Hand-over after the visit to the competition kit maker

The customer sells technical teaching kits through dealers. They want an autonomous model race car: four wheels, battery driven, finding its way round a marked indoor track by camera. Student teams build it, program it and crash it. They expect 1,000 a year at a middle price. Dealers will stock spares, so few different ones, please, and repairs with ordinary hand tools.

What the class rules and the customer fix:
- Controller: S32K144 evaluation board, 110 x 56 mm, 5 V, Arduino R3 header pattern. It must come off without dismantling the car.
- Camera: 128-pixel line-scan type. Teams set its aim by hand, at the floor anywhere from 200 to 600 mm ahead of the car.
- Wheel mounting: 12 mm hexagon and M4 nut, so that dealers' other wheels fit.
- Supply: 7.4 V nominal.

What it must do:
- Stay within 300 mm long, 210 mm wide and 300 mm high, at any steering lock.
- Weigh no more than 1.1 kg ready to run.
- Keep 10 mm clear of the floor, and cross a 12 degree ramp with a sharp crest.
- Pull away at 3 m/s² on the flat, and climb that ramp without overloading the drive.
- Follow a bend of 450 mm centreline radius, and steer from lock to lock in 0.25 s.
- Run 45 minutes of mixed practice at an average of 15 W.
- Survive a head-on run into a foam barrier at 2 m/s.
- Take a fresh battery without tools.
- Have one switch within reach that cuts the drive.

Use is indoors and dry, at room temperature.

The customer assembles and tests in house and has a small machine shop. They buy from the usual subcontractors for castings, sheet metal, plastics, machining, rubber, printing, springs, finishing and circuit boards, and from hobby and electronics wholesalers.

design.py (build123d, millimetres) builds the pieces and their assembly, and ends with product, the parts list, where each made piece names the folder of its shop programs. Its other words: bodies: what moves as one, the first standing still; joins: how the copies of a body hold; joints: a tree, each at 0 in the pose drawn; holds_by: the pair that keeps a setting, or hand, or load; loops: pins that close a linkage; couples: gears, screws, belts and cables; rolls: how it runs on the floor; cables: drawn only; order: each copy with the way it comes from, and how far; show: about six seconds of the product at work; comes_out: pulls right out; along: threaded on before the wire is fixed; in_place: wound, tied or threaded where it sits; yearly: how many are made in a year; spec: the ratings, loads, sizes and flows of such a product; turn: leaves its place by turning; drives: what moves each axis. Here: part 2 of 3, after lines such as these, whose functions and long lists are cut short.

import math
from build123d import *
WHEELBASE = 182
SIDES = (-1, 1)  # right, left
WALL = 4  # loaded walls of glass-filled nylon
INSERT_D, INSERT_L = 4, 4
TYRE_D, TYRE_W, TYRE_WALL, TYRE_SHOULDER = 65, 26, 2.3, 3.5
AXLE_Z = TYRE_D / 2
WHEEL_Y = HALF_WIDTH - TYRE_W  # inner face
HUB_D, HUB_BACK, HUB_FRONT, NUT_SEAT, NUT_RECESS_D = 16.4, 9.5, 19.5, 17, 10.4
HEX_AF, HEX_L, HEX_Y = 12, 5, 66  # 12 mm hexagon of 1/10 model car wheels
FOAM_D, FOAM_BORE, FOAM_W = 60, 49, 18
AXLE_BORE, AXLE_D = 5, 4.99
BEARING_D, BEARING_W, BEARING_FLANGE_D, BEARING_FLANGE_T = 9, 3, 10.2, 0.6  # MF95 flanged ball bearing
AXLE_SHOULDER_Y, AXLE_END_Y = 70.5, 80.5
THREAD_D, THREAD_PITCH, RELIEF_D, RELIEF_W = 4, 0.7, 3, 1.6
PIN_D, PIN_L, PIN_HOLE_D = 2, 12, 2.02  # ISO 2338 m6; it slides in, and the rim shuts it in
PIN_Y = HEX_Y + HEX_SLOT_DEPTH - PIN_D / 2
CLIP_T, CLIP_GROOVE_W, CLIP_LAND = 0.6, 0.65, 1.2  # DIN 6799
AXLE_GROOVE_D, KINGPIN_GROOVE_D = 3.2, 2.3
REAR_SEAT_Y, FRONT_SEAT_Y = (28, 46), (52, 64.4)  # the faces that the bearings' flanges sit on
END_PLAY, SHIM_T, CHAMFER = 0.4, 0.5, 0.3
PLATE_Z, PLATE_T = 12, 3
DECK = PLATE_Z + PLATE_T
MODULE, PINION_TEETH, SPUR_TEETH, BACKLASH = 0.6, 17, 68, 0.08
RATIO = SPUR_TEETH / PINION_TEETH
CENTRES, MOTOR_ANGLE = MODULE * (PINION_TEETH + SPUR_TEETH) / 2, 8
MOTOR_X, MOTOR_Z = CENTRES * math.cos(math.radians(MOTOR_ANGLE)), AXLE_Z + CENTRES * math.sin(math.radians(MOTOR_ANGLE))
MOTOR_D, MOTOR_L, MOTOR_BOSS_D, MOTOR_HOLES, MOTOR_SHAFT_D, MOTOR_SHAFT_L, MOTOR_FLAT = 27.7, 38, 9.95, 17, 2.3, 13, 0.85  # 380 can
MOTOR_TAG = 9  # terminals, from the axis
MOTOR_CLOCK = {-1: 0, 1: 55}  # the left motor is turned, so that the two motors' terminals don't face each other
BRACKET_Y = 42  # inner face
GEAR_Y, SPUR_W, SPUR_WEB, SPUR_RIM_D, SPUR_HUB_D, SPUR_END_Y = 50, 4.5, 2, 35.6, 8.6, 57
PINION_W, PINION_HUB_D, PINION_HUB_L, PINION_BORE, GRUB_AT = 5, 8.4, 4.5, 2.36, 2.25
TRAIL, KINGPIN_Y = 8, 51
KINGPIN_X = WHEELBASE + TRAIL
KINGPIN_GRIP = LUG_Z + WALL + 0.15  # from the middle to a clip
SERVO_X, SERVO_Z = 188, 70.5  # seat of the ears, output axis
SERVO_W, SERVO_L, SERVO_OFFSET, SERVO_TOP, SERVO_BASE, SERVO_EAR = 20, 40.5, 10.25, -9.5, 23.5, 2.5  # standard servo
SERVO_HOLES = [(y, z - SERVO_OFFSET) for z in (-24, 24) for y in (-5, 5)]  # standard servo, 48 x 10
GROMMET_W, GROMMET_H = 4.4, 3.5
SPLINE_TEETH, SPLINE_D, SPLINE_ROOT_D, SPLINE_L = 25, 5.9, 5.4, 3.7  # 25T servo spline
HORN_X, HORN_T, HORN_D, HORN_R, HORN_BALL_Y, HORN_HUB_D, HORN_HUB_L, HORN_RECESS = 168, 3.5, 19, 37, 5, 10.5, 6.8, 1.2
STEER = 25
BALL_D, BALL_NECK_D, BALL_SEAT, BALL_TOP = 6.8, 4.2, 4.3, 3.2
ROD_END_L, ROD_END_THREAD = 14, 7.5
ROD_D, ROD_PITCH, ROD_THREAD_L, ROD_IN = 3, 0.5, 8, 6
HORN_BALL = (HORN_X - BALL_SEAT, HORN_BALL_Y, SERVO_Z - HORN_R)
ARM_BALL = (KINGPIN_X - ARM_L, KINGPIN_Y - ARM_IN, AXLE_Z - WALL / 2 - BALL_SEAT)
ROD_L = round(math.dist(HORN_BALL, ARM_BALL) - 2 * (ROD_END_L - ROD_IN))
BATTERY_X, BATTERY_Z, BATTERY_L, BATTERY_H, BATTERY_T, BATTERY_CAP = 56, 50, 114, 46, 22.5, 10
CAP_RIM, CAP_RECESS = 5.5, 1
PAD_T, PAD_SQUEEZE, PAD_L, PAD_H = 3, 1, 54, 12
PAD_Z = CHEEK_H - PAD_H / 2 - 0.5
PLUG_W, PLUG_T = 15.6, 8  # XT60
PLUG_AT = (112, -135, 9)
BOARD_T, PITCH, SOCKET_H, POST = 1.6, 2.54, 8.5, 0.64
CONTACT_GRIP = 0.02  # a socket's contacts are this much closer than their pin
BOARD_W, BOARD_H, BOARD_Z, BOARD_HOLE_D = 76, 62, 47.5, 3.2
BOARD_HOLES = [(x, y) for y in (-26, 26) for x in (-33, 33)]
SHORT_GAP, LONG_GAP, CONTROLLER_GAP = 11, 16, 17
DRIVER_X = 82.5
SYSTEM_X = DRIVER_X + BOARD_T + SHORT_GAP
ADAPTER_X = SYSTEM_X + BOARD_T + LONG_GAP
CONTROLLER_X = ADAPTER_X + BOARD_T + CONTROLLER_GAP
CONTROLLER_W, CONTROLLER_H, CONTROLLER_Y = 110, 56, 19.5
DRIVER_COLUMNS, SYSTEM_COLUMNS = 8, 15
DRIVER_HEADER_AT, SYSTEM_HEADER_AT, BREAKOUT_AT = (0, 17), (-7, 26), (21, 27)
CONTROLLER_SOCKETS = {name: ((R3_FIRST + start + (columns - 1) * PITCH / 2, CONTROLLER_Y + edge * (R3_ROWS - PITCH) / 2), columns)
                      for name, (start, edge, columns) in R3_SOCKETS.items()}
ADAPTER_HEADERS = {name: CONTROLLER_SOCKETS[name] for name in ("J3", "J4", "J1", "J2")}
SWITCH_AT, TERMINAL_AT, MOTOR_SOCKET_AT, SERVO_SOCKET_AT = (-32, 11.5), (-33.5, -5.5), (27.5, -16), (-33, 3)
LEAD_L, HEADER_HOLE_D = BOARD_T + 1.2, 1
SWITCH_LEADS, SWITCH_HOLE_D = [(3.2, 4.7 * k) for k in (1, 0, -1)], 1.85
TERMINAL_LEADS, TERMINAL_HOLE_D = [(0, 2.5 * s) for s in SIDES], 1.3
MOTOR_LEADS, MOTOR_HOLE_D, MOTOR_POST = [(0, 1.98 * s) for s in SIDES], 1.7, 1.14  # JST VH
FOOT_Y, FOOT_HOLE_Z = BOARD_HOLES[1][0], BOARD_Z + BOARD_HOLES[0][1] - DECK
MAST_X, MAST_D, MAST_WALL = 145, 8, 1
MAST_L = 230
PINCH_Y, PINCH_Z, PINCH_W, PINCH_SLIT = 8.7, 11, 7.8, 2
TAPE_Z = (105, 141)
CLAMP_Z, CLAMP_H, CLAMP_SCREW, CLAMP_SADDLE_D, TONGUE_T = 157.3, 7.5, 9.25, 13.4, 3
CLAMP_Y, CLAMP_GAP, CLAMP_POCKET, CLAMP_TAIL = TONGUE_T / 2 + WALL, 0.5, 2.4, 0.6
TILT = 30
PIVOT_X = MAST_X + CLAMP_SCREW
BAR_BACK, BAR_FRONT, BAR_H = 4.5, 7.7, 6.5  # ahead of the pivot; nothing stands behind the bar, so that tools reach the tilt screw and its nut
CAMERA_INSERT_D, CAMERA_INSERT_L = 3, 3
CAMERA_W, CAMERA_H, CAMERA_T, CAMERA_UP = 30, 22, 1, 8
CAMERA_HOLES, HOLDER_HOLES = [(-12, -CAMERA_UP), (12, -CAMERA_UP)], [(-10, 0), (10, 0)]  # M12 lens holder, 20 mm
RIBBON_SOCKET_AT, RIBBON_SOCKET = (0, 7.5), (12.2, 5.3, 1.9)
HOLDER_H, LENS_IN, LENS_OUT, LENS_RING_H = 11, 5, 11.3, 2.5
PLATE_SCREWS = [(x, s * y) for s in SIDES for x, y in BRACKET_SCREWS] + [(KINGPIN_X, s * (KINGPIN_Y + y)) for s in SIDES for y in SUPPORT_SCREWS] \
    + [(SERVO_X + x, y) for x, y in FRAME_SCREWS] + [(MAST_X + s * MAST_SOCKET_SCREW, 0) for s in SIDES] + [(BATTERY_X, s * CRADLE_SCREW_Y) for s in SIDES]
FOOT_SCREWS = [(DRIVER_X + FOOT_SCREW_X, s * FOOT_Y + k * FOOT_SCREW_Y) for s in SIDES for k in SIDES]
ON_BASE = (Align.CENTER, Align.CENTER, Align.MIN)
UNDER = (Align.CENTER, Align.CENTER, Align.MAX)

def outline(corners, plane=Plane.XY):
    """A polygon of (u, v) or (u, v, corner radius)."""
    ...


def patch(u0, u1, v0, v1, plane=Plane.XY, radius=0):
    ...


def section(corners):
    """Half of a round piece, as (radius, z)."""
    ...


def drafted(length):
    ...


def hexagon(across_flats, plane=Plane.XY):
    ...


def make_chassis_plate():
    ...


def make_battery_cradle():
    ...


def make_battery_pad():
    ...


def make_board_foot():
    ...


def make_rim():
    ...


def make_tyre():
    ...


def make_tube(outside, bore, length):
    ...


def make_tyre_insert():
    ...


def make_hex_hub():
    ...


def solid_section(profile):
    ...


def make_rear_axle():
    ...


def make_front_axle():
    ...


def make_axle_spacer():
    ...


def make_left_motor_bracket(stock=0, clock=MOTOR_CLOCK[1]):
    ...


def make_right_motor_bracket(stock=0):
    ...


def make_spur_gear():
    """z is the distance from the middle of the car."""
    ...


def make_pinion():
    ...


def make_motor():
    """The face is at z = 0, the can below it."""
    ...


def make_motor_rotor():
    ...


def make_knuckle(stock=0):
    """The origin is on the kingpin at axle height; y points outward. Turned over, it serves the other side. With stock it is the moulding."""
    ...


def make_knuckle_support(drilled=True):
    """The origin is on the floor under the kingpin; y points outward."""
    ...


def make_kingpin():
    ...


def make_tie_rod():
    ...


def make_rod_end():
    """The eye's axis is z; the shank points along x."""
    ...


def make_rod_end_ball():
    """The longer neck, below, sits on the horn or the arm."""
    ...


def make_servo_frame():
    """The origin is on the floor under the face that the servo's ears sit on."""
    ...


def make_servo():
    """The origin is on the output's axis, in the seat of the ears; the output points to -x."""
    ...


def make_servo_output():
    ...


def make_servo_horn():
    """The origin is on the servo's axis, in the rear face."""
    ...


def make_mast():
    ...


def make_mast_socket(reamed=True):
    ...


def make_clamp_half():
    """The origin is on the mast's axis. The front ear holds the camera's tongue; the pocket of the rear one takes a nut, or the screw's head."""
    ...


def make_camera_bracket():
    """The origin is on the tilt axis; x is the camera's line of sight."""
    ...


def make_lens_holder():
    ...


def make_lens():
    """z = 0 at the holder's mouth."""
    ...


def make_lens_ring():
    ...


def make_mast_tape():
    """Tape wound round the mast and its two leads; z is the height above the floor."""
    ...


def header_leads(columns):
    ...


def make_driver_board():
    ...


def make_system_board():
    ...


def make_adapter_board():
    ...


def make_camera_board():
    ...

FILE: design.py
def make_pin_header(columns, gap):
    with BuildPart() as header:
        Box(columns * PITCH, 2 * PITCH, gap - SOCKET_H, align=ON_BASE)
        with Locations((0, 0, -LEAD_L)), Locations(*header_leads(columns)):
            Box(POST, POST, LEAD_L + gap - SOCKET_H + 6, align=ON_BASE)
    return header.part


def make_pin_socket(columns, tails=True):
    """It hangs under its board."""
    with BuildPart() as socket:
        Box(columns * PITCH, 2 * PITCH, SOCKET_H, align=UNDER)
        with Locations(*header_leads(columns)):
            if tails:
                Box(POST, POST / 2, LEAD_L, align=ON_BASE)
            with Locations((0, 0, -SOCKET_H)):
                Box(POST - CONTACT_GRIP, POST, 6.5, align=ON_BASE, mode=Mode.SUBTRACT)
    return socket.part


def make_block(x, y, z, align=ON_BASE):
    with BuildPart() as block:
        Box(x, y, z, align=align)
        chamfer(block.edges().filter_by(Axis.Z), min(x, y) / 12)
    return block.part


def make_power_switch():
    """The lever points to -x."""
    with BuildPart() as switch:
        Box(10, 12.7, 7.4, align=ON_BASE)
        with Locations(*SWITCH_LEADS):
            Box(0.8, 1.3, LEAD_L, align=UNDER)
        with Locations(Plane.YZ.offset(-5) * Pos(0, 3.9)):
            Cylinder(3, 6, align=UNDER)
            with Locations(Pos(0, 0, -5) * Rot(-12, 0, 0)):
                Cone(1.5, 1.1, 9, align=UNDER)
    return switch.part


def make_supply_terminal():
    """The wires come from -x."""
    with BuildPart() as terminal:
        extrude(outline([(-3.8, 0), (3.8, 0), (3.8, 7), (2.6, 10), (-2.4, 10), (-3.8, 6.5)], Plane.XZ), 5, both=True)
        with Locations(*TERMINAL_LEADS):
            Cylinder(0.5, LEAD_L, align=UNDER)
            with Locations((0, 0, 10)):
                Hole(1.8, 1.5)
            with Locations((-3.8, 0, 3.5)):
                Box(4, 3.9, 3.9, mode=Mode.SUBTRACT)
    return terminal.part


def make_motor_socket():
    """JST VH, right angle; the pins point along x."""
    with BuildPart() as socket:
        extrude(patch(-1, 4, -3.95, 3.95), 8.5)
        with Locations(*MOTOR_LEADS):
            Box(MOTOR_POST, MOTOR_POST, LEAD_L, align=UNDER)
            with Locations((4, 0, 4.5)):
                Box(7.5, MOTOR_POST, MOTOR_POST, align=(Align.MIN, Align.CENTER, Align.CENTER))
    return socket.part


def make_motor_plug():
    with BuildPart() as plug:
        extrude(patch(4, 16.5, -4.3, 4.3, Plane.XY.offset(0.8)), 7.2)
        extrude(patch(6, 15, -2, 2, Plane.XY.offset(8)), 1.6)
        with Locations(*MOTOR_LEADS), Locations((4, 0, 4.5)):
            Box(8, MOTOR_POST - CONTACT_GRIP, MOTOR_POST, align=(Align.MIN, Align.CENTER, Align.CENTER), mode=Mode.SUBTRACT)
        with Locations(*MOTOR_LEADS), Locations((16.5, 0, 4.5)):
            Box(4, 3, 3, mode=Mode.SUBTRACT)
    return plug.part


def make_servo_socket():
    """JST XH, three poles along y."""
    with BuildPart() as socket:
        Box(5.75, 9.9, 7, align=ON_BASE)
        with Locations((0, 0, 2)):
            Box(4.1 - CONTACT_GRIP, 8.2, 5, align=ON_BASE, mode=Mode.SUBTRACT)
    return socket.part


def make_servo_plug():
    with BuildPart() as plug:
        with Locations((0, 0, 2)):
            Box(4.1, 8.2, 5.5, align=ON_BASE)
        with Locations((0, 0, 7.5)):
            Box(4.8, 9.8, 1.5, align=ON_BASE)
    return plug.part


def make_breakout_riser():
    with BuildPart() as riser:
        extrude(outline([(-1.27, 0), (1.27, 0), (1.27, 0.6), (12.5, 0.6), (12.5, 2.2), (1.27, 2.2), (1.27, 2.5), (-1.27, 2.5)], Plane.YZ), 3 * PITCH, both=True)
    return riser.part


def make_breakout_socket():
    with BuildPart() as socket:
        extrude(outline([(6.5, 2.2), (10.1, 2.2), (15.7, 7.8), (13.9, 9.6)], Plane.YZ), 3 * PITCH, both=True)
    return socket.part


def make_breakout_board():
    with BuildPart() as board:
        extrude(outline([(13.2, 10.3), (17.5, 6), (16.3, 4.8), (19.3, 1.8), (22.4, 4.9), (14.3, 11.4)], Plane.YZ), 3 * PITCH + 0.5, both=True)
    return board.part


def make_controller():
    """Its parts face rearward, to -z."""
    with BuildPart() as board:
        extrude(patch(-CONTROLLER_W / 2, CONTROLLER_W / 2, -CONTROLLER_H / 2, CONTROLLER_H / 2, radius=6), BOARD_T)
        with GridLocations(CONTROLLER_W - 10, CONTROLLER_H - 10, 2, 2):
            Hole(BOARD_HOLE_D / 2)
        with Locations((-40, 0), (-14, 0), (38, 0)), GridLocations(4, 4.5, 2, 8):  # chip resistors and capacitors
            Box(2, 1.25, 0.9, align=UNDER)
    return board.part


def make_controller_usb():
    with BuildPart() as usb:
        Box(5.5, 7.5, 2.7, align=UNDER)
        with Locations((-1, 0, -1.35)):
            Box(4, 6.7, 1.9, mode=Mode.SUBTRACT)
    return usb.part


def make_controller_jumper():
    with BuildPart() as jumper:
        Box(PITCH, 2 * PITCH, 2.5, align=UNDER)
        with GridLocations(0, PITCH, 1, 2):
            Box(POST, POST, SOCKET_H, align=UNDER)
    return jumper.part


def make_upper_spacer():
    with BuildPart() as spacer:
        extrude(hexagon(5.5), SHORT_GAP)
        Hole(1.5)
    return spacer.part


def make_board_spacer(length):
    """The stud points to -z."""
    with BuildPart() as spacer:
        extrude(hexagon(5.5), length)
        Cylinder(1.5, 6, align=UNDER)
        with Locations((0, 0, length)):
            Hole(1.5, 7)
    return spacer.part


# Battery: its length lies along z

def battery_outline(plane, inset=0):
    with BuildSketch(plane) as sketch:
        SlotOverall(BATTERY_H - 2 * inset, BATTERY_T - 2 * inset, rotation=90)
    return sketch.sketch


def make_battery():
    with BuildPart() as battery:
        extrude(battery_outline(Plane.XY), BATTERY_L / 2 - BATTERY_CAP, both=True)
    return battery.part


def make_battery_cap():
    """Its outer face is at z = 0."""
    with BuildPart() as cap:
        extrude(battery_outline(Plane.XY), -BATTERY_CAP)
        fillet(cap.edges().group_by(Axis.Z)[-1], 2)
        extrude(battery_outline(Plane.XY, CAP_RIM), -CAP_RECESS, mode=Mode.SUBTRACT)
        with BuildSketch():  # collar round the leads
            SlotOverall(10.4, 6.4, rotation=90)
        extrude(amount=-CAP_RECESS)
        with BuildSketch():
            SlotOverall(8.4, 4.4, rotation=90)
        extrude(amount=-3, mode=Mode.SUBTRACT)
    return cap.part


def plug_outline():
    w, t = PLUG_W / 2, PLUG_T / 2
    return outline([(-w, -t), (w - 2.3, -t), (w, 2.3 - t), (w, t - 2.3), (w - 2.3, t), (-w, t)], Plane.YZ)


def make_battery_plug():
    """XT60; it mates at x = 0."""
    with BuildPart() as plug:
        extrude(plug_outline(), -8)
        extrude(patch(-6.5, 5, -2.8, 2.8, Plane.YZ, 2), 7.5)
    return plug.part


def make_supply_plug():
    with BuildPart() as plug:
        extrude(plug_outline(), 16)
        extrude(patch(-6.5, 5, CONTACT_GRIP - 2.8, 2.8 - CONTACT_GRIP, Plane.YZ, 2), 8, mode=Mode.SUBTRACT)
    return plug.part


# Standard parts

def make_socket_screw(length):
    with BuildPart() as screw:
        revolve(solid_section([(1.15, -length), (1.5, 0.36 - length), (1.5, 0), (2.75, 0), (2.75, 2.7), (2.5, 3)]), Axis.Z)
        extrude(hexagon(2.5, Plane.XY.offset(3)), -1.65, mode=Mode.SUBTRACT)
    return screw.part


def make_button_screw(length):
    with BuildPart() as screw:
        revolve(solid_section([(1.15, -length), (1.5, 0.36 - length), (1.5, 0), (2.85, 0), (2.85, 0.25), (2.3, 1.05), (1.3, 1.65)]), Axis.Z)
        extrude(hexagon(2, Plane.XY.offset(1.65)), -1, mode=Mode.SUBTRACT)
    return screw.part


def make_countersunk_screw(length):
    with BuildPart() as screw:
        revolve(solid_section([(1.2, -length), (1.5, 0.3 - length), (1.5, -1.86), (3.36, 0)]), Axis.Z)
        extrude(hexagon(2), -1.3, mode=Mode.SUBTRACT)
    return screw.part


def make_pan_screw(d, length, head_d, head_h, pointed=False):
    tip = [(0.1 * d, -length), (d / 2, 0.8 * d - length)] if pointed else [(0.38 * d, -length), (d / 2, 0.12 * d - length)]
    with BuildPart() as screw:
        revolve(solid_section([*tip, (d / 2, 0), (head_d / 2, 0), (head_d / 2, head_h, head_h / 2)]), Axis.Z)
        with Locations((0, 0, head_h)), PolarLocations(0, 2, angular_range=180):
            Box(0.52 * head_d, 0.2 * d, 0.55 * head_h, align=UNDER, mode=Mode.SUBTRACT)
    return screw.part


def make_grub_screw():
    with BuildPart() as screw:
        revolve(solid_section([(1.15, -3), (1.5, -2.64), (1.5, 0)]), Axis.Z)
        extrude(hexagon(1.5), -1.2, mode=Mode.SUBTRACT)
    return screw.part


def make_lock_nut(d, across_flats, hex_h, height):
    r = across_flats / 2
    with BuildPart() as nut:
        revolve(section([(d / 2, 0), (r, 0), (1.16 * r, 0.4), (1.16 * r, hex_h - 0.4), (r, hex_h), (r - 0.2, hex_h), (r - 0.2, height, 0.7), (d / 2, height)]), Axis.Z)
        extrude(hexagon(across_flats), height, mode=Mode.INTERSECT)
    return nut.part


def make_nut(d, across_flats, height):
    r = across_flats / 2
    with BuildPart() as nut:
        revolve(section([(d / 2, 0), (r, 0), (1.16 * r, r / 8), (1.16 * r, height - r / 8), (r, height), (d / 2, height)]), Axis.Z)
        extrude(hexagon(across_flats), height, mode=Mode.INTERSECT)
    return nut.part


def make_e_clip(groove_d, outside):
    """It opens toward x."""
    with BuildPart() as clip:
        with BuildSketch():
            Circle(outside / 2)
            Circle(groove_d / 2, mode=Mode.SUBTRACT)
            Polygon((0, -0.42 * groove_d), (0.4 * groove_d, -0.42 * groove_d), (outside / 2, -0.3 * outside), (outside / 2, 0.3 * outside),
                    (0.4 * groove_d, 0.42 * groove_d), (0, 0.42 * groove_d), align=None, mode=Mode.SUBTRACT)
        extrude(amount=CLIP_T)
    return clip.part


def make_drive_pin():
    with BuildPart() as pin:
        Cylinder(PIN_D / 2, PIN_L, align=ON_BASE)
        chamfer(pin.edges().filter_by(GeomType.CIRCLE), 0.2)
    return pin.part


def make_insert(d=3, outside=INSERT_D, length=INSERT_L):
    with BuildPart() as insert:
        Cylinder(outside / 2, length, align=UNDER)
        Hole(d / 2)
    return insert.part


def make_inner_ring():
    half = [(AXLE_BORE / 2, 0), (3, 0), (3, 0.7), (3.4, 1.1)]
    with BuildPart() as ring:
        revolve(section(half + [(r, BEARING_W - z) for r, z in half[::-1]]), Axis.Z)
    return ring.part


def make_outer_ring():
    """The flange stands on z = 0."""
    half, r, flange = [(3.43, 1.08), (3.03, 0.68), (3.03, 0.25), (4, 0.25), (4, 0)], BEARING_D / 2, BEARING_FLANGE_D / 2
    with BuildPart() as ring:
        revolve(section(half + [(flange, 0), (flange, BEARING_FLANGE_T), (r, BEARING_FLANGE_T), (r, BEARING_W)] + [(u, BEARING_W - z) for u, z in half[::-1]]), Axis.Z)
    return ring.part


# Places

def facing(at, way, x_dir=None):
    """z along way."""
    return Plane(origin=at, x_dir=x_dir, z_dir=way).location


def outward(x, side, y, z=AXLE_Z):
    return facing((x, side * y, z), (0, side, 0), (1, 0, 0))


def on_board(x, at=(0, 0)):
    return facing((x, at[0], BOARD_Z + at[1]), (1, 0, 0), (0, 1, 0))


def sided(point, side):
    return Vector(point[0], side * point[1], point[2])


def rod_end_place(ball, other, axis):
    along = (other - ball).normalized()
    return facing(ball, Vector(axis) - along * along.dot(Vector(axis)), along)


HUBS = [(x, s) for x in (0, WHEELBASE) for s in SIDES]
BEARINGS = [facing((x, s * (y + k * BEARING_FLANGE_T), AXLE_Z), (0, -k * s, 0)) for x, s in HUBS for k, y in zip(SIDES, FRONT_SEAT_Y if x else REAR_SEAT_Y)]
MOTORS = {s: outward(MOTOR_X, s, BRACKET_Y, MOTOR_Z) * Rot(0, 0, MOTOR_CLOCK[s]) for s in SIDES}
ROTORS = [outward(MOTOR_X, s, BRACKET_Y, MOTOR_Z) * Rot(0, 0, -s * (MOTOR_ANGLE * (1 + RATIO) - 2 * 360 / PINION_TEETH)) for s in SIDES]
PINION_AT = MOTOR_SHAFT_L - PINION_HUB_L - PINION_W  # flush with the shaft's end
BALLS = [place for s in SIDES for place in (facing(sided(HORN_BALL, s), (-1, 0, 0)), facing(sided(ARM_BALL, s), (0, 0, -1)))]
ROD_ENDS = [place for s in SIDES for a, b in [(sided(HORN_BALL, s), sided(ARM_BALL, s))] for place in (rod_end_place(a, b, (1, 0, 0)), rod_end_place(b, a, (0, 0, 1)))]
SERVO_EARS = [facing((SERVO_X - SERVO_EAR, y, SERVO_Z + z), (-1, 0, 0)) for y, z in SERVO_HOLES]
CLAMP = Pos(MAST_X, 0, CLAMP_Z)
CAMERA = Pos(PIVOT_X, 0, CLAMP_Z) * Rot(0, TILT, 0)
CAMERA_BOARD = CAMERA * facing((BAR_FRONT, 0, CAMERA_UP), (1, 0, 0), (0, 1, 0))
CONTROLLER = on_board(CONTROLLER_X, (0, CONTROLLER_Y))
MOTOR_SOCKETS = [on_board(DRIVER_X + BOARD_T, (s * MOTOR_SOCKET_AT[0], MOTOR_SOCKET_AT[1])) * Rot(0, 0, 90 - 90 * s) for s in SIDES]
BREAKOUT = on_board(SYSTEM_X + BOARD_T, BREAKOUT_AT)

if __name__ == "__main__":
    rim, tyre, tyre_insert, hex_hub, drive_pin = make_rim(), make_tyre(), make_tyre_insert(), make_hex_hub(), make_drive_pin()
    rear_axle, front_axle, axle_spacer, spur_gear, pinion = make_rear_axle(), make_front_axle(), make_axle_spacer(), make_spur_gear(), make_pinion()
    inner_ring, outer_ring, motor, motor_rotor = make_inner_ring(), make_outer_ring(), make_motor(), make_motor_rotor()
    knuckle, knuckle_support, kingpin, tie_rod = make_knuckle(), make_knuckle_support(), make_kingpin(), make_tie_rod()
    rod_end, rod_end_ball, clamp_half, board_foot = make_rod_end(), make_rod_end_ball(), make_clamp_half(), make_board_foot()
    insert, plate_screw, link_screw, lock_nut = make_insert(), make_countersunk_screw(8), make_socket_screw(16), make_lock_nut(3, 5.5, 2.4, 4)
    controller_header, controller_socket = {n: make_pin_header(n, CONTROLLER_GAP) for n in (8, 10)}, {n: make_pin_socket(n, tails=False) for n in (8, 10)}
    assembly = Compound(children=[
        Pos(0, 0, PLATE_Z) * make_chassis_plate(),  # Chassis plate-1
        *[facing((x, y, PLATE_Z), (0, 0, -1)) * plate_screw for x, y in PLATE_SCREWS],  # Plate screw
        *[facing((x, y, PLATE_Z), (0, 0, -1)) * make_countersunk_screw(16) for x, y in FOOT_SCREWS],  # Foot screw
        *[facing((x, y, DECK), (0, 0, -1)) * insert for x, y in PLATE_SCREWS],  # Insert
        make_right_motor_bracket(),  # Right motor bracket-1
        make_left_motor_bracket(),  # Left motor bracket-1
        *[MOTORS[s] * motor for s in SIDES],  # Motor
        *[place * motor_rotor for place in ROTORS],  # Motor rotor
        *[MOTORS[s] * Pos(0, k * MOTOR_HOLES / 2, WALL) * make_pan_screw(2.5, 8, 5, 2.1) for s in SIDES for k in SIDES],  # Motor screw
        *[place * Pos(0, 0, PINION_AT) * pinion for place in ROTORS],  # Pinion
        *[place * Pos(MOTOR_FLAT + 3, 0, PINION_AT + GRUB_AT) * Rot(0, 90, 0) * make_grub_screw() for place in ROTORS],  # Grub screw
        *[outward(0, s, 0) * spur_gear for s in SIDES],  # Spur gear
        *[outward(0, s, 0) * rear_axle for s in SIDES],  # Rear axle
        *[outward(0, s, SPUR_END_Y + END_PLAY / 2) * axle_spacer for s in SIDES],  # Axle spacer
        *[outward(WHEELBASE, s, 0) * front_axle for s in SIDES],  # Front axle
        *[outward(WHEELBASE, s, FRONT_SEAT_Y[1] + BEARING_FLANGE_T) * make_tube(7, 5.05, SHIM_T) for s in SIDES],  # Axle shim
        *[outward(x, s, (FRONT_SEAT_Y if x else REAR_SEAT_Y)[0] - BEARING_FLANGE_T - CLIP_T) * make_e_clip(AXLE_GROOVE_D, 7) for x, s in HUBS],  # Axle clip
        *[place * outer_ring for place in BEARINGS],  # Bearing outer ring
        *[place * inner_ring for place in BEARINGS],  # Bearing inner ring
        *[facing((x - PIN_L / 2, s * PIN_Y, AXLE_Z), (1, 0, 0)) * drive_pin for x, s in HUBS],  # Drive pin
        *[outward(x, s, HEX_Y) * hex_hub for x, s in HUBS],  # Hex hub
        *[outward(x, s, WHEEL_Y) * rim for x, s in HUBS],  # Rim
        *[outward(x, s, WHEEL_Y) * tyre for x, s in HUBS],  # Tyre
        *[outward(x, s, WHEEL_Y + (TYRE_W - FOAM_W) / 2) * tyre_insert for x, s in HUBS],  # Tyre insert
        *[outward(x, s, WHEEL_Y + NUT_SEAT) * make_tube(9, 4.3, 0.8) for x, s in HUBS],  # Wheel washer
        *[outward(x, s, WHEEL_Y + NUT_SEAT + 0.8) * make_lock_nut(4, 7, 3.2, 5) for x, s in HUBS],  # Wheel nut
        *[Pos(KINGPIN_X, s * KINGPIN_Y) * Rot(0, 0, 90 - 90 * s) * knuckle_support for s in SIDES],  # Knuckle support
        *[Pos(KINGPIN_X, s * KINGPIN_Y, AXLE_Z) * Rot(90 - 90 * s, 0, 0) * knuckle for s in SIDES],  # Knuckle
        *[Pos(KINGPIN_X, s * KINGPIN_Y, AXLE_Z) * kingpin for s in SIDES],  # Kingpin
        *[facing((KINGPIN_X, s * KINGPIN_Y, AXLE_Z + k * KINGPIN_GRIP), (0, 0, k), (-1, 0, 0)) * make_e_clip(KINGPIN_GROOVE_D, 6) for s in SIDES for k in SIDES],  # Kingpin clip
        Pos(SERVO_X, 0) * make_servo_frame(),  # Servo frame-1
        Pos(SERVO_X, 0, SERVO_Z) * make_servo(),  # Servo-1
        Pos(SERVO_X, 0, SERVO_Z) * make_servo_output(),  # Servo output-1
        *[place * make_tube(7, 3.2, 0.5) for place in SERVO_EARS],  # Servo washer
        *[place * Pos(0, 0, 0.5) * make_pan_screw(2.9, 13, 5.5, 2.4, True) for place in SERVO_EARS],  # Servo screw
        Pos(HORN_X, 0, SERVO_Z) * make_servo_horn(),  # Servo horn-1
        facing((HORN_X + HORN_RECESS, 0, SERVO_Z), (-1, 0, 0)) * make_button_screw(8),  # Horn screw-1
        *[facing((sided(HORN_BALL, s) + sided(ARM_BALL, s)) / 2, sided(ARM_BALL, s) - sided(HORN_BALL, s)) * tie_rod for s in SIDES],  # Tie rod
        *[place * rod_end for place in ROD_ENDS],  # Rod end
        *[place * Pos(ROD_END_L, 0) * Rot(0, 90, 0) * make_nut(3, 5.5, 1.5) for place in ROD_ENDS],  # Rod nut
        *[place * rod_end_ball for place in BALLS],  # Rod end ball
        *[place * Pos(0, 0, BALL_TOP) * link_screw for place in BALLS],  # Link screw
        *[place * Pos(0, 0, -BALL_SEAT - t) * Rot(180, 0, 0) * lock_nut for place, t in zip(BALLS, (HORN_T, WALL) * 2)],  # Link nut
        Pos(BATTERY_X, 0, DECK) * make_battery_cradle(),  # Battery cradle-1
        facing((BATTERY_X + BATTERY_T / 2 - PAD_SQUEEZE, 0, DECK + PAD_Z), (1, 0, 0), (0, 1, 0)) * make_battery_pad(),  # Battery pad-1
        outward(BATTERY_X, -1, 0, BATTERY_Z) * make_battery(),  # Battery-1
        *[outward(BATTERY_X, s, BATTERY_L / 2, BATTERY_Z) * make_battery_cap() for s in SIDES],  # Battery cap
        Pos(PLUG_AT) * make_battery_plug(),  # Battery plug-1
        Pos(PLUG_AT) * make_supply_plug(),  # Supply plug-1
        *[Pos(DRIVER_X, s * FOOT_Y, DECK) * board_foot for s in SIDES],  # Board foot
        on_board(DRIVER_X) * make_driver_board(),  # Driver board-1
        on_board(DRIVER_X + BOARD_T, SWITCH_AT) * make_power_switch(),  # Power switch-1
        on_board(DRIVER_X + BOARD_T, TERMINAL_AT) * make_supply_terminal(),  # Supply terminal-1
        *[place * make_motor_socket() for place in MOTOR_SOCKETS],  # Motor socket
        *[place * make_motor_plug() for place in MOTOR_SOCKETS],  # Motor plug
        on_board(DRIVER_X + BOARD_T, DRIVER_HEADER_AT) * make_pin_header(DRIVER_COLUMNS, SHORT_GAP),  # Driver header-1
        *[on_board(DRIVER_X + BOARD_T, at) * make_board_spacer(SHORT_GAP) for at in BOARD_HOLES[:2]],  # Short spacer
        *[on_board(DRIVER_X + BOARD_T, at) * make_upper_spacer() for at in BOARD_HOLES[2:]],  # Upper spacer
        *[on_board(DRIVER_X, at) * Rot(180, 0, 0) * make_button_screw(6) for at in BOARD_HOLES[2:]],  # Spacer screw
        on_board(SYSTEM_X) * make_system_board(),  # System board-1
        on_board(SYSTEM_X, DRIVER_HEADER_AT) * make_pin_socket(DRIVER_COLUMNS),  # System socket-1
        on_board(SYSTEM_X + BOARD_T, SYSTEM_HEADER_AT) * make_pin_header(SYSTEM_COLUMNS, LONG_GAP),  # System header-1
        on_board(SYSTEM_X + BOARD_T, SERVO_SOCKET_AT) * make_servo_socket(),  # Servo socket-1
        on_board(SYSTEM_X + BOARD_T, SERVO_SOCKET_AT) * make_servo_plug(),  # Servo plug-1
        BREAKOUT * make_breakout_riser(),  # Breakout riser-1
        BREAKOUT * make_breakout_socket(),  # Breakout socket-1
        BREAKOUT * make_breakout_board(),  # Breakout board-1
        *[on_board(SYSTEM_X + BOARD_T, at) * make_board_spacer(LONG_GAP) for at in BOARD_HOLES],  # Long spacer
        on_board(ADAPTER_X) * make_adapter_board(),  # Adapter board-1
        on_board(ADAPTER_X, SYSTEM_HEADER_AT) * make_pin_socket(SYSTEM_COLUMNS),  # Adapter socket-1
        *[on_board(ADAPTER_X + BOARD_T, at) * controller_header[n] for at, n in ADAPTER_HEADERS.values() if n == 8],  # Adapter header
        *[on_board(ADAPTER_X + BOARD_T, at) * controller_header[n] for at, n in ADAPTER_HEADERS.values() if n == 10],  # Long adapter header
        *[on_board(ADAPTER_X + BOARD_T, at) * make_pan_screw(3, 6, 5.6, 2.4) for at in BOARD_HOLES],  # Board screw
        CONTROLLER * make_controller(),  # Controller-1
        *[on_board(CONTROLLER_X, at) * controller_socket[n] for at, n in CONTROLLER_SOCKETS.values() if n == 8],  # Controller socket
        *[on_board(CONTROLLER_X, at) * controller_socket[n] for at, n in CONTROLLER_SOCKETS.values() if n == 10],  # Long controller socket
        *[CONTROLLER * Pos(x, y) * make_block(14, 14, 1.6, UNDER) for x, y in ((-27, 4), (12, 0))],  # Controller chip
        *[CONTROLLER * Pos(-51.5, y) * make_block(5, 9.5, 3.2, UNDER) for y in (-3.5, 7)],  # Controller connector
        CONTROLLER * Pos(-52.5, -15) * make_controller_usb(),  # Controller USB socket-1
        CONTROLLER * Pos(-42, 22.5) * make_block(9.5, 9.5, 8, UNDER),  # Controller trimmer-1
        *[CONTROLLER * Pos(-45.5, y) * make_controller_jumper() for y in (-18, 11)],  # Controller jumper
        Pos(MAST_X, 0, DECK) * make_mast_socket(),  # Mast socket-1
        facing((MAST_X - PINCH_W / 2 + drafted(PINCH_Z - 2), PINCH_Y, DECK + PINCH_Z), (-1, 0, 0)) * make_socket_screw(12),  # Pinch screw-1
        facing((MAST_X + PINCH_W / 2 - drafted(PINCH_Z - 2), PINCH_Y, DECK + PINCH_Z), (1, 0, 0)) * lock_nut,  # Pinch nut-1
        Pos(MAST_X, 0, DECK) * make_mast(),  # Mast-1
        Pos(MAST_X, 0) * make_mast_tape(),  # Mast tape-1
        *[CLAMP * Rot(a, 0, 0) * clamp_half for a in (0, 180)],  # Clamp half
        outward(MAST_X - CLAMP_SCREW, 1, CLAMP_Y - CLAMP_POCKET, CLAMP_Z) * make_socket_screw(10),  # Clamp screw-1
        outward(MAST_X - CLAMP_SCREW, -1, CLAMP_Y - CLAMP_POCKET, CLAMP_Z) * make_nut(3, 5.5, 2.4),  # Clamp nut-1
        outward(PIVOT_X, 1, CLAMP_Y, CLAMP_Z) * make_pan_screw(3, 16, 5.6, 2.4),  # Tilt screw-1
        outward(PIVOT_X, -1, CLAMP_Y, CLAMP_Z) * lock_nut,  # Tilt nut-1
        CAMERA * make_camera_bracket(),  # Camera bracket-1
        CAMERA_BOARD * make_camera_board(),  # Camera board-1
        CAMERA_BOARD * Pos(RIBBON_SOCKET_AT) * make_block(*RIBBON_SOCKET, UNDER),  # Ribbon socket-1
        CAMERA_BOARD * Pos(0, 0, CAMERA_T) * make_lens_holder(),  # Lens holder-1
        CAMERA_BOARD * Pos(0, 0, CAMERA_T + HOLDER_H) * make_lens(),  # Lens-1
        CAMERA_BOARD * Pos(0, 0, CAMERA_T + HOLDER_H) * make_lens_ring(),  # Lens ring-1
        *[CAMERA_BOARD * Pos(at) * Rot(180, 0, 0) * make_pan_screw(2.2, 6.5, 4.2, 1.8, True) for at in HOLDER_HOLES],  # Holder screw
        *[CAMERA_BOARD * Pos(*at, CAMERA_T) * make_pan_screw(2, 4, 4, 1.6) for at in CAMERA_HOLES],  # Camera screw
        *[CAMERA_BOARD * Pos(at) * make_insert(2, CAMERA_INSERT_D, CAMERA_INSERT_L) for at in CAMERA_HOLES],  # Camera insert
    ])


# The product

def made(folder, material, finish, **more):
    return {"folder": folder, "material": material, "finish": finish, **more}


def bought(name, finish, material, grams, **more):
    return {"bought": name, "finish": finish, "material": material, "grams": grams, **more}


def thread(male, d, pitch, start, end):
    return {"male": male, "d": d, "pitch": pitch, "from": list(start), "to": list(end)}


def some(piece, *numbers):
    return [f"{piece}-{n}" for n in numbers]


def put(copies, way, travel, **more):
    return {"put": [copies] if isinstance(copies, str) else copies, "from": list(way), "travel": travel, **more}


def first(*copies):
    return {"put": list(copies)}


def cable(d, colour, points, start, end, bodies=None):
    """A lead through the points; start and end are its directions there."""
    p = [Vector(q) for q in points]
    ways = [Vector(start), *((c - b).normalized() + (b - a).normalized() for a, b, c in zip(p, p[1:], p[2:])), Vector(end)]
    return {"d": d, "finish": colour, "through": [[(bodies or {}).get(k, "chassis"), list(q), list(way.normalized())] for k, (q, way) in enumerate(zip(p, ways))]}


def ribbon(d, colours, rows, start, end, bodies=None):
    """Cores side by side; a row is a point and the step from core to core there."""
    return [cable(d, colour, [Vector(at) + Vector(step) * (k - (len(colours) - 1) / 2) for at, step in rows], start, end, bodies) for k, colour in enumerate(colours)]


UP, DOWN, AHEAD, BEHIND, LEFT, RIGHT = (0, 0, 1), (0, 0, -1), (1, 0, 0), (-1, 0, 0), (0, 1, 0), (0, -1, 0)
SIGHT = Plane(CAMERA).x_dir
NYLON, STEEL, BLACK = "PA6-GF30", "free-cutting steel 11SMnPb30", "black plastic"
RED_WIRE, BLACK_WIRE = "#d83028 rubber", "black rubber"
MOTOR = "RS-380 brushed DC motor 7.2 V 15000 rpm 10 mN m, shaft 2.3 x 13, with suppression capacitors and sleeved leads"
SERVO = "standard steering servo 6 V 1.5 N m 0.22 s/60 deg, with potentiometer"
BEARING = "flanged ball bearing MF95ZZ 5x9x3"
ROD_END = "ball rod end M3 for model cars"
BATTERY = "Li-ion battery pack 2S 7.4 V 2.5 Ah 20 A, with protection board and thermistor"
EVALUATION_BOARD = "NXP S32K144EVB-Q100 controller board 5 V 0.5 W"
FFC_BREAKOUT = "FFC connector breakout, 6 poles, on an angled riser"
AXLE_THREAD = [thread(True, THREAD_D, THREAD_PITCH, (0, 0, AXLE_END_Y), (0, 0, AXLE_SHOULDER_Y + RELIEF_W))]
CONTROLLER_PARTS = [*some("Controller socket", 1, 2, 3), *some("Long controller socket", 1, 2, 3), *some("Controller chip", 1, 2), *some("Controller connector", 1, 2),
                    *some("Controller jumper", 1, 2), "Controller USB socket-1", "Controller trimmer-1"]
HEADER_COPIES = [*some("Adapter header", 1, 2, 3), "Long adapter header-1"]
NAMES = {-1: "right", 1: "left"}


def spacer(length):
    return bought(f"hexagon spacer M3 x {length}, male and female", "blackened steel", STEEL, round(0.19 * length, 1),
                  threads=[thread(True, 3, 0.5, (0, 0, 0), (0, 0, -6)), thread(False, 3, 0.5, (0, 0, length), (0, 0, length - 7))])


def wheel(n):
    """What turns with wheel n: 1 and 2 at the rear, 3 and 4 in front."""
    return [f"{piece}-{n}" for piece in ("Rim", "Tyre", "Tyre insert", "Hex hub", "Drive pin", "Wheel washer", "Wheel nut", "Axle clip")] + some("Bearing inner ring", 2 * n - 1, 2 * n)


def link(n):
    return [f"{piece}-{n}" for piece in ("Rod end ball", "Link screw", "Link nut")]


def bearing(n):
    return [f"Bearing outer ring-{n}", f"Bearing inner ring-{n}"]

def rear_drive_steps(n, s):
    out, inward, place = (0, s, 0), (0, -s, 0), ROTORS[n - 1]
    return [
        {"group": f"rear axle {n}", "steps": [first(f"Rear axle-{n}"), put(f"Axle clip-{n}", BEHIND, 8)]},
        {"group": f"rear drive {n}", "steps": [
            first(f"{NAMES[s].title()} motor bracket-1"), put(some("Insert", 2 * n - 1, 2 * n), DOWN, 8), put(bearing(2 * n - 1), inward, 10), put(bearing(2 * n), out, 10),
            put(f"@rear axle {n}", inward, 60), put([f"Motor-{n}", f"Motor rotor-{n}"], inward, 35), put(some("Motor screw", 2 * n - 1, 2 * n), out, 15),
            put(f"Pinion-{n}", out, 15), put(f"Grub screw-{n}", Plane(place).x_dir, 25), put(f"Spur gear-{n}", out, 40), put(f"Axle spacer-{n}", out, 30),
            put(f"Drive pin-{n}", BEHIND, 30), put(f"Hex hub-{n}", out, 20)]},
        put(f"@rear drive {n}", UP, 70), put(some("Plate screw", 2 * n - 1, 2 * n), DOWN, 12)]


def knuckle_steps(n, s):
    out, inward, w = (0, s, 0), (0, -s, 0), n + 2
    return [
        {"group": f"front axle {n}", "steps": [first(f"Front axle-{n}"), put(f"Axle clip-{w}", BEHIND, 8)]},
        {"group": f"knuckle {n}", "steps": [
            first(f"Knuckle-{n}"), put(bearing(2 * w - 1), inward, 25), put(bearing(2 * w), out, 10), put(f"@front axle {n}", inward, 45),
            put(f"Axle shim-{n}", out, 20), put(f"Drive pin-{w}", BEHIND, 15), put(f"Hex hub-{w}", out, 20)]},
        {"group": f"support {n}", "steps": [
            first(f"Knuckle support-{n}"), put(some("Insert", 2 * w - 1, 2 * w), DOWN, 8), put(f"@knuckle {n}", out, 20), put(f"Kingpin-{n}", UP, 35),
            put(some("Kingpin clip", 2 * n - 1, 2 * n), AHEAD, 10)]},
        put(f"@support {n}", UP, 40), put(some("Plate screw", 2 * w - 1, 2 * w), DOWN, 12)]


def tie_rod_group(n, s):
    along, ends = (sided(ARM_BALL, s) - sided(HORN_BALL, s)).normalized(), (2 * n - 1, 2 * n)
    return {"group": f"tie rod {n}", "steps": [
        first(f"Tie rod-{n}"), *[put(copies, along * way, 12) for k, way in zip(ends, SIDES) for copies in (f"Rod nut-{k}", [f"Rod end-{k}", f"Rod end ball-{k}"])]]}


def wheel_steps(n, s):
    out = (0, s, 0)
    return [
        {"group": f"tyre {n}", "steps": [first(f"Tyre-{n}"), put(f"Tyre insert-{n}", out, 30)]},
        {"group": f"wheel {n}", "steps": [first(f"Rim-{n}"), put(f"@tyre {n}", out, 30)]},
        put(f"@wheel {n}", out, 30), put(f"Wheel washer-{n}", out, 15), put(f"Wheel nut-{n}", out, 15)]


def motor_leads(s):
    plug = (DRIVER_X + BOARD_T + 4.5, s * (MOTOR_SOCKET_AT[0] + 14.5), BOARD_Z + MOTOR_SOCKET_AT[1])
    rear, front = ((MOTORS[s] * Pos(k * MOTOR_TAG, -s * 1.25, -MOTOR_L - 1.5)).position for k in SIDES)
    red = [rear, (rear.X, s * 3, 53), (16, s * 14, 61), (16, s * 31, 60), (23, s * 43, 58), (33, s * 53, 50), (43, s * 62, 39),
           (59, s * 66, 27), (76, s * 65, 23), (plug[0] - 1, s * 55, 26.5), (plug[0], plug[1], plug[2] - 1.98)]
    black = [front, (34, s * 2.3, 42), (33, s * 2.5, 51), (27, s * 9, 62), (19.5, s * 24, 63.5), (19, s * 39, 62), (21.5, s * 48, 54.5), (35, s * 54.5, 42), (46, s * 64, 30),
             (62, s * 68, 22), (82, s * 67, 20), (plug[0] + 3, s * 56, 27), (plug[0], plug[1], plug[2] + 1.98)]
    return [cable(2.6, colour, points, UP, (0, -s, 0)) for colour, points in ((RED_WIRE, red), (BLACK_WIRE, black))]


def battery_leads():
    x, y, z = PLUG_AT
    cap, terminal = 3 - BATTERY_L / 2, (DRIVER_X + BOARD_T + 3.5, TERMINAL_AT[0] - 1.8, BOARD_Z + TERMINAL_AT[1])
    return [
        cable(3.6, BLACK_WIRE, [(BATTERY_X, cap, BATTERY_Z + 2), (55, -67, 52), (53, -80, 45), (56, -86, 33), (64, -92, 21), (73, -103, 13), (68, -122, z), (54, -146, z), (68, y - 27, z),
                                (88, y - 7, z), (x - 8, y + 3.6, z)], RIGHT, AHEAD),
        cable(3.6, RED_WIRE, [(BATTERY_X, cap, BATTERY_Z - 2), (53, -64, 48), (46, -74, 43), (47, -82, 32), (58, -86, 21), (72, -97, 8), (66, -117, z - 4), (49, -146, z - 3), (68, y - 32, z - 2),
                              (91, y - 12, z), (x - 8, y - 3.6, z)], RIGHT, AHEAD),
        cable(3.6, BLACK_WIRE, [(terminal[0], terminal[1], terminal[2] + 2.5), (95, -54, 40), (109, -65, 31), (126, -74, 22), (138, -88, 13), (145, -114, 12), (x + 16, y + 3.6, z)], RIGHT, BEHIND),
        cable(3.6, RED_WIRE, [(terminal[0], terminal[1], terminal[2] - 2.5), (94, -55, 35), (107, -68, 28), (123, -79, 21), (138, -93, z), (149, -119, z), (x + 16, y - 3.6, z)], RIGHT, BEHIND)]


def servo_lead():
    across, mast, plug = (0, 1.25, 0), MAST_X + MAST_D / 2 + 0.75, Vector(SYSTEM_X + BOARD_T + 9, SERVO_SOCKET_AT[0], BOARD_Z + SERVO_SOCKET_AT[1])
    rows = [((SERVO_X + SERVO_BASE - 4.5, 0, SERVO_Z + SERVO_L / 2 - SERVO_OFFSET + GROMMET_H), across), ((200, 0, 92), across), ((186, 0, 94), across), ((169, 0, 93.5), across), ((156.5, 0, 96.5), across),
            ((mast, 0, TAPE_Z[0]), across), ((mast, 0, TAPE_Z[0] + 6), across), ((mast, 0, TAPE_Z[1] - 2), across), ((mast, -3.5, 147), (0, 0.9, 0.9)), ((141, -10, 146), (-0.5, 0.3, 1.1)),
            ((129, -16, 140), (-0.8, 0.4, 0.9)), ((119, -24, 133), (-1, 0.5, 0.6)), ((115, -32, 120), (-1.2, 0.3, 0.2)), ((116, -42, 106), (-1.25, 0, 0)), ((119, -49, 95), (-1.25, 0, 0)),
            ((113, -51, 76), (-1.25, 0, 0.3)), ((110, -49, 59), (-1.1, 0.4, 0.4)), ((111, -40, 50.5), (-0.3, 0.2, 1.3)), (plug, (0, 0, 2.5))]
    return ribbon(1.2, ("#e08a28 rubber", RED_WIRE, "#5a3828 rubber"), rows, UP, BEHIND)


def camera_ribbon():
    across, mast = (0, 0.8, 0), MAST_X - MAST_D / 2 - 0.55
    socket, way = (CAMERA_BOARD * Pos(0, RIBBON_SOCKET_AT[1] + RIBBON_SOCKET[1] / 2, -RIBBON_SOCKET[2] / 2)).position, Plane(CAMERA_BOARD).y_dir
    rows = [(socket, across), ((167, -1, 179), (0.2, 0.78, 0)), ((157, -5, 190), (0.5, 0.5, 0.4)), ((143, -10, 200), (0.5, 0.3, 0.55)), ((120, -11, 219), (0.3, 0.5, 0.55)), ((90, -6, 232), across),
            ((68, -2, 220), (-0.3, 0.74, 0)), ((71, 0, 200), (-0.35, 0.65, -0.3)), ((84, 0, 186), (-0.4, 0.55, -0.42)), ((104, 0, 169), (-0.45, 0.4, -0.52)), ((121, 0, 155), (-0.35, 0.55, -0.45)),
            ((135, 0, 148), (-0.1, 0.78, -0.15)), ((mast, 0, TAPE_Z[1]), across), ((mast, 0, TAPE_Z[1] - 6), across), ((mast, 0, TAPE_Z[0] + 6), across), ((mast, 0, TAPE_Z[0]), across), ((135.5, 3, 100), across), ((129.5, 9, 107), across),
            ((125, 13, 120), across), ((120, 16, 130), across), ((112, 18, 133), across), ((102, 20, 128), across), ((98.5, 21, 113), across), ((BREAKOUT * Pos(0, 20.85, 3.35)).position, across)]
    return ribbon(0.8, ["#9a9078 plastic"] * 6, rows, way, (0.4, 0, -1), {0: "camera", 1: "camera"})


product = {
    "name": "Autonomous model race car",
    "yearly": 1000,
    "pieces": {
        "Chassis plate": made("chassis_plate", "phenolic laminate", BLACK),
        "Right motor bracket": made("right_motor_bracket", NYLON, BLACK),
        "Left motor bracket": made("left_motor_bracket", NYLON, BLACK),
        "Pinion": made("pinion", "brass C360", "brass", threads=[thread(False, 3, 0.5, (PINION_HUB_D / 2, 0, GRUB_AT), (0.8, 0, GRUB_AT))]),
        "Spur gear": made("spur_gear", "acetal (POM)", BLACK),
        "Rear axle": made("rear_axle", "stainless steel 303", "stainless steel", threads=AXLE_THREAD),
        "Front axle": made("front_axle", "stainless steel 303", "stainless steel", threads=AXLE_THREAD),
        "Axle spacer": made("axle_spacer", "brass C360", "brass"),
        "Hex hub": made("hex_hub", "aluminium 6061-T6", "aluminium"),
        "Rim": made("rim", "ABS", BLACK),
        "Tyre": made("tyre", "rubber NR", "#2a2a2a rubber"),
        "Tyre insert": made("tyre_insert", "foam", "grey foam"),
        "Knuckle support": made("knuckle_support", NYLON, BLACK),
        "Knuckle": made("knuckle", NYLON, BLACK),
        "Kingpin": made("kingpin", "stainless steel 303", "stainless steel"),
        "Servo frame": made("servo_frame", NYLON, BLACK),
        "Servo horn": made("servo_horn", NYLON, BLACK),
        "Tie rod": made("tie_rod", "stainless steel 303", "stainless steel", threads=[thread(True, ROD_D, ROD_PITCH, (0, 0, s * ROD_L / 2), (0, 0, s * (ROD_L / 2 - ROD_THREAD_L))) for s in SIDES]),
        "Battery cradle": made("battery_cradle", NYLON, BLACK),
        "Battery pad": made("battery_pad", "foam", "black foam"),
        "Board foot": made("board_foot", "aluminium 6063-T6", "#1c5fa8 anodised aluminium"),
        "Driver board": made("driver_board", "FR4", "#174a86 plastic"),
        "System board": made("system_board", "FR4", "#174a86 plastic"),
        "Adapter board": made("adapter_board", "FR4", "#b8a85c plastic"),
        "Camera board": made("camera_board", "FR4", "#4a4236 plastic"),
        "Mast socket": made("mast_socket", NYLON, BLACK),
        "Mast": made("mast", "aluminium 6061-T6", "#1a1a1a anodised aluminium"),
        "Clamp half": made("clamp_half", NYLON, BLACK),
        "Camera bracket": made("camera_bracket", NYLON, BLACK),
        "Motor": bought(MOTOR, "zinc steel", "steel DC01", 46, threads=[thread(False, 2.5, 0.45, (0, s * MOTOR_HOLES / 2, 0), (0, s * MOTOR_HOLES / 2, -5)) for s in SIDES]),
        "Motor rotor": bought(MOTOR, "steel", "steel C45", 25),
        "Servo": bought(SERVO, "#222222 plastic", NYLON, 53.5),
        "Servo output": bought(SERVO, "blackened steel", "steel C45", 2.5, threads=[thread(False, 3, 0.5, (HORN_X + HORN_HUB_L - SPLINE_L - SERVO_X, 0, 0), (HORN_X + HORN_HUB_L - SPLINE_L - SERVO_X + 8, 0, 0))]),
        "Bearing outer ring": bought(BEARING, "steel", "bearing steel 100Cr6", 0.45),
        "Bearing inner ring": bought(BEARING, "steel", "bearing steel 100Cr6", 0.25),
        "Rod end": bought(ROD_END, BLACK, "PA6", 0.4, threads=[thread(False, ROD_D, ROD_PITCH, (ROD_END_L, 0, 0), (ROD_END_L - ROD_END_THREAD, 0, 0))]),
        "Rod end ball": bought(ROD_END, "nickel", "brass C360", 1.1),
        "Axle shim": bought("shim washer 5x7x0.5", "steel", "stainless steel 304", 0.1),
        "Battery": bought(BATTERY, "#5468a8 plastic", "PVC", 118),
        "Battery cap": bought(BATTERY, "#1c1a1a plastic", "ABS", 6),
        "Battery plug": bought("XT60 plug, female, 30 A", "yellow plastic", "PA6", 3),
        "Supply plug": bought("XT60 plug, male, 30 A", "yellow plastic", "PA6", 3),
        "Power switch": bought("toggle switch, right angle, 5 A 28 V DC", "nickel", "brass C260", 5),
        "Supply terminal": bought("screw terminal block, 2 poles, 5 mm pitch, 16 A", "#1c6fb8 plastic", "PA6", 2),
        "Motor socket": bought("JST S2P-VH connector header 10 A", "white plastic", "PA6", 0.8),
        "Motor plug": bought("JST VHR-2N plug 10 A", "white plastic", "PA6", 0.9),
        "Servo socket": bought("JST B3B-XH-A connector header 3 A", "white plastic", "PA6", 0.3),
        "Servo plug": bought("JST XHP-3 plug 3 A", "white plastic", "PA6", 0.3),
        "Driver header": bought("pin header 2x8, 2.54 mm", BLACK, "PBT-GF30", 1),
        "System socket": bought("pin socket 2x8, 2.54 mm", BLACK, "PBT-GF30", 1.5),
        "System header": bought("raised pin header 2x15, 2.54 mm", BLACK, "PBT-GF30", 3.5),
        "Adapter socket": bought("pin socket 2x15, 2.54 mm", BLACK, "PBT-GF30", 2.7),
        "Adapter header": bought("raised pin header 2x8, 2.54 mm", BLACK, "PBT-GF30", 2),
        "Long adapter header": bought("raised pin header 2x10, 2.54 mm", BLACK, "PBT-GF30", 2.5),
        "Breakout riser": bought(FFC_BREAKOUT, "#b8a85c plastic", "FR4", 0.8),
        "Breakout socket": bought(FFC_BREAKOUT, BLACK, "PBT-GF30", 0.6),
        "Breakout board": bought(FFC_BREAKOUT, "#8a7a58 plastic", "FR4", 0.8),
        "Ribbon socket": bought("FFC connector, 6 poles, 1 mm pitch", "#c8b898 plastic", "PA6", 0.3),
        "Controller": bought(EVALUATION_BOARD, "#b8913c plastic", "FR4", 24),
        "Controller socket": bought(EVALUATION_BOARD, BLACK, "PBT-GF30", 1.5),
        "Long controller socket": bought(EVALUATION_BOARD, BLACK, "PBT-GF30", 1.8),
        "Controller jumper": bought(EVALUATION_BOARD, "brass", "brass C260", 0.2),
        "Controller chip": bought(EVALUATION_BOARD, BLACK, "PBT-GF30", 0.7),
        "Controller connector": bought(EVALUATION_BOARD, "white plastic", "PA6", 0.4),
        "Controller USB socket": bought(EVALUATION_BOARD, "nickel", "stainless steel 304", 0.3),
        "Controller trimmer": bought(EVALUATION_BOARD, "nickel", "PBT-GF30", 1),
        "Lens holder": bought("M12 lens holder, holes 20 mm apart", BLACK, "ABS", 1, threads=[thread(False, 12, 0.5, (0, 0, HOLDER_H), (0, 0, 3))]),
        "Lens": bought("M12 glass lens, 8 mm", BLACK, "glass", 4, threads=[thread(True, 12, 0.5, (0, 0, -LENS_IN), (0, 0, LENS_OUT - 6))]),
        "Lens ring": bought("lock ring for M12 lens", BLACK, "ABS", 0.2, threads=[thread(False, 12, 0.5, (0, 0, 0), (0, 0, LENS_RING_H))]),
        "Mast tape": bought("insulating tape 19 mm", BLACK, "PVC", 1),
        "Short spacer": spacer(SHORT_GAP),
        "Long spacer": spacer(LONG_GAP),
        "Upper spacer": bought(f"hexagon spacer M3 x {SHORT_GAP}, female", "blackened steel", STEEL, 1.7, threads=[thread(False, 3, 0.5, (0, 0, 0), (0, 0, SHORT_GAP))]),
        # Plate, foot, motor, grub, horn, spacer and camera screws go in with medium thread lock
        "Plate screw": {"bought": "ISO10642 M3x8"},
        "Foot screw": {"bought": "ISO10642 M3x16", "finish": "zinc steel"},
        "Insert": {"bought": "INSERT M3x4"},
        "Motor screw": {"bought": "ISO7045 M2.5x8"},
        "Grub screw": {"bought": "ISO4026 M3x3"},
        "Axle clip": {"bought": "DIN6799 3.2"},
        "Kingpin clip": {"bought": "DIN6799 2.3"},
        "Drive pin": {"bought": "ISO2338 2x12"},
        "Wheel washer": {"bought": "ISO7089 M4"},
        "Wheel nut": {"bought": "ISO10511 M4"},
        "Servo washer": {"bought": "ISO7089 M3"},
        "Servo screw": {"bought": "TAPPING 2.9x13"},
        "Horn screw": {"bought": "ISO7380 M3x8"},
        "Link screw": {"bought": "ISO4762 M3x16"},
        "Link nut": {"bought": "ISO10511 M3"},
        "Rod nut": {"bought": "ISO4035 M3"},
        "Spacer screw": {"bought": "ISO7380 M3x6", "finish": "blackened steel"},
        "Board screw": {"bought": "ISO7045 M3x6"},
        "Pinch screw": {"bought": "ISO4762 M3x12"},
        "Pinch nut": {"bought": "ISO10511 M3"},
        "Clamp screw": {"bought": "ISO4762 M3x10", "finish": "zinc steel"},
        "Clamp nut": {"bought": "ISO4032 M3", "finish": "blackened steel"},
        "Tilt screw": {"bought": "ISO7045 M3x16"},
        "Tilt nut": {"bought": "ISO10511 M3"},
        "Holder screw": {"bought": "TAPPING 2.2x6.5"},
        "Camera screw": {"bought": "ISO7045 M2x4"},
        "Camera insert": {"bought": "INSERT M2x3"},
    },
    "bodies": {
        "chassis": ["Chassis plate-1"],
        **{name: copies for n, s in enumerate(SIDES, 1) for name, copies in {
            f"{NAMES[s]} rear wheel": wheel(n) + [f"Rear axle-{n}", f"Spur gear-{n}", f"Axle spacer-{n}"],
            f"{NAMES[s]} rotor": [f"Motor rotor-{n}", f"Pinion-{n}", f"Grub screw-{n}"],
            f"{NAMES[s]} knuckle": [f"Knuckle-{n}", *some("Bearing outer ring", 2 * n + 3, 2 * n + 4), *link(2 * n)],
            f"{NAMES[s]} front wheel": wheel(n + 2) + [f"Front axle-{n}", f"Axle shim-{n}"],
            f"{NAMES[s]} tie rod": [f"Tie rod-{n}", *some("Rod end", 2 * n - 1, 2 * n), *some("Rod nut", 2 * n - 1, 2 * n)]}.items()},
        "horn": ["Servo output-1", "Servo horn-1", "Horn screw-1", *link(1), *link(3)],
        "clamp": [*some("Clamp half", 1, 2), "Clamp screw-1", "Clamp nut-1", "Tilt screw-1", "Tilt nut-1"],
        "camera": ["Camera bracket-1", "Camera board-1", "Ribbon socket-1", "Lens holder-1", "Lens-1", "Lens ring-1", *some("Holder screw", 1, 2), *some("Camera screw", 1, 2), *some("Camera insert", 1, 2)],
    },
    "joins": [
        # The inserts are knurled, and are pressed in hot
        *[[f"Insert-{k}", host, "press"] for k, host in enumerate([h for h in ("Right motor bracket-1", "Left motor bracket-1", "Knuckle support-1", "Knuckle support-2",
                                                                               "Servo frame-1", "Mast socket-1", "Battery cradle-1") for _ in SIDES], 1)],
        *[[insert, "Camera bracket-1", "press"] for insert in some("Camera insert", 1, 2)],
        *[[f"Bearing outer ring-{2 * n - k}", host, "press"] for n, host in enumerate(("Right motor bracket-1", "Left motor bracket-1", "Knuckle-1", "Knuckle-2"), 1) for k in (0, 1)],
        *[[f"Tyre-{n}", f"Rim-{n}", "glue"] for n in (1, 2, 3, 4)],
        *[[part, "Driver board-1", "solder"] for part in ("Power switch-1", "Supply terminal-1", "Motor socket-1", "Motor socket-2", "Driver header-1")],
        *[[part, "System board-1", "solder"] for part in ("System socket-1", "System header-1", "Servo socket-1", "Breakout riser-1")],
        *[[part, "Adapter board-1", "solder"] for part in ("Adapter socket-1", *HEADER_COPIES)],
        ["Ribbon socket-1", "Camera board-1", "solder"],
        # Plugs and headers hold by their sprung contacts and latches, and come apart by hand
        *[[f"Motor plug-{n}", f"Motor socket-{n}", "press"] for n in (1, 2)], *[[header, socket, "press"] for header, socket in zip(HEADER_COPIES, CONTROLLER_PARTS)],
        ["Driver header-1", "System socket-1", "press"], ["System header-1", "Adapter socket-1", "press"], ["Servo plug-1", "Servo socket-1", "press"],
        ["Battery plug-1", "Supply plug-1", "press"],
        ["Mast-1", "Mast socket-1", "clamp"], ["Mast tape-1", "Mast-1", "glue"],
        *[[part, "Controller-1", "solder"] for part in CONTROLLER_PARTS], *[[cap, "Battery-1", "glue"] for cap in some("Battery cap", 1, 2)],
        ["Battery pad-1", "Battery cradle-1", "glue"], *[[cap, "Battery cradle-1", "snap"] for cap in some("Battery cap", 1, 2)],
    ],
    "joints": [
        {"name": "steering", "type": "hinge", "on": "chassis", "moves": "horn", "at": [HORN_X + HORN_HUB_L, 0, SERVO_Z], "axis": AHEAD, "range": [-STEER, STEER]},
        *[joint for s, side in NAMES.items() for joint in (
            {"name": f"{side} rear wheel", "type": "hinge", "on": "chassis", "moves": f"{side} rear wheel", "at": [0, s * BRACKET_Y, AXLE_Z], "axis": LEFT},
            {"name": f"{side} rotor", "type": "hinge", "on": "chassis", "moves": f"{side} rotor", "at": [MOTOR_X, s * BRACKET_Y, MOTOR_Z], "axis": LEFT},
            # The knuckle doesn't turn all round: the tie rod keeps it within 31 degrees
            {"name": f"{side} kingpin", "type": "hinge", "on": "chassis", "moves": f"{side} knuckle", "at": [KINGPIN_X, s * KINGPIN_Y, AXLE_Z], "axis": UP},
            {"name": f"{side} front wheel", "type": "hinge", "on": f"{side} knuckle", "moves": f"{side} front wheel", "at": [WHEELBASE, s * FRONT_SEAT_Y[1], AXLE_Z], "axis": LEFT},
            {"name": f"{side} tie rod", "type": "ball", "on": "horn", "moves": f"{side} tie rod", "at": sided(HORN_BALL, s), "axis": (sided(ARM_BALL, s) - sided(HORN_BALL, s)).normalized()})],
        # With its screws loosened the clamp slides and turns on the mast; no stop ends the turn, only the slack of the flat cable
        {"name": "camera clamp", "type": "turn-slide", "on": "chassis", "moves": "clamp", "at": [MAST_X, 0, CLAMP_Z], "axis": UP,
         "range": {"slide": [TAPE_Z[1] + CLAMP_H / 2 - CLAMP_Z, DECK + MAST_L - CLAMP_Z + CLAMP_H], "turn": [-180, 180]}, "comes_out": True, "holds_by": ["Clamp half-1", "Mast-1"]},
        {"name": "camera tilt", "type": "hinge", "on": "clamp", "moves": "camera", "at": [PIVOT_X, 0, CLAMP_Z], "axis": LEFT, "range": [-58, 62], "holds_by": ["Camera bracket-1", "Clamp half-1"]},
    ],
    "loops": [{"between": [f"{side} tie rod", f"{side} knuckle"], "type": "ball", "at": sided(ARM_BALL, s), "axis": UP} for s, side in NAMES.items()],
    "couples": [{"follows": f"{NAMES[s]} rotor", "drive": f"{NAMES[s]} rear wheel", "ratio": -RATIO, "between": [f"Pinion-{n}", f"Spur gear-{n}"]} for n, s in enumerate(SIDES, 1)],
    "drives": [
        # At a wheel: 10 mN m rated and 25 at 6 A, through 4:1 at 90%
        *[{"joint": f"{NAMES[s]} rear wheel", "by": [f"Motor-{n}", f"Motor rotor-{n}"], "rated": 0.036, "peak": 0.09, "speed": 18600} for n, s in enumerate(SIDES, 1)],
        {"joint": "steering", "by": ["Servo-1", "Servo output-1"], "rated": 0.5, "peak": 1.5, "speed": 270}],
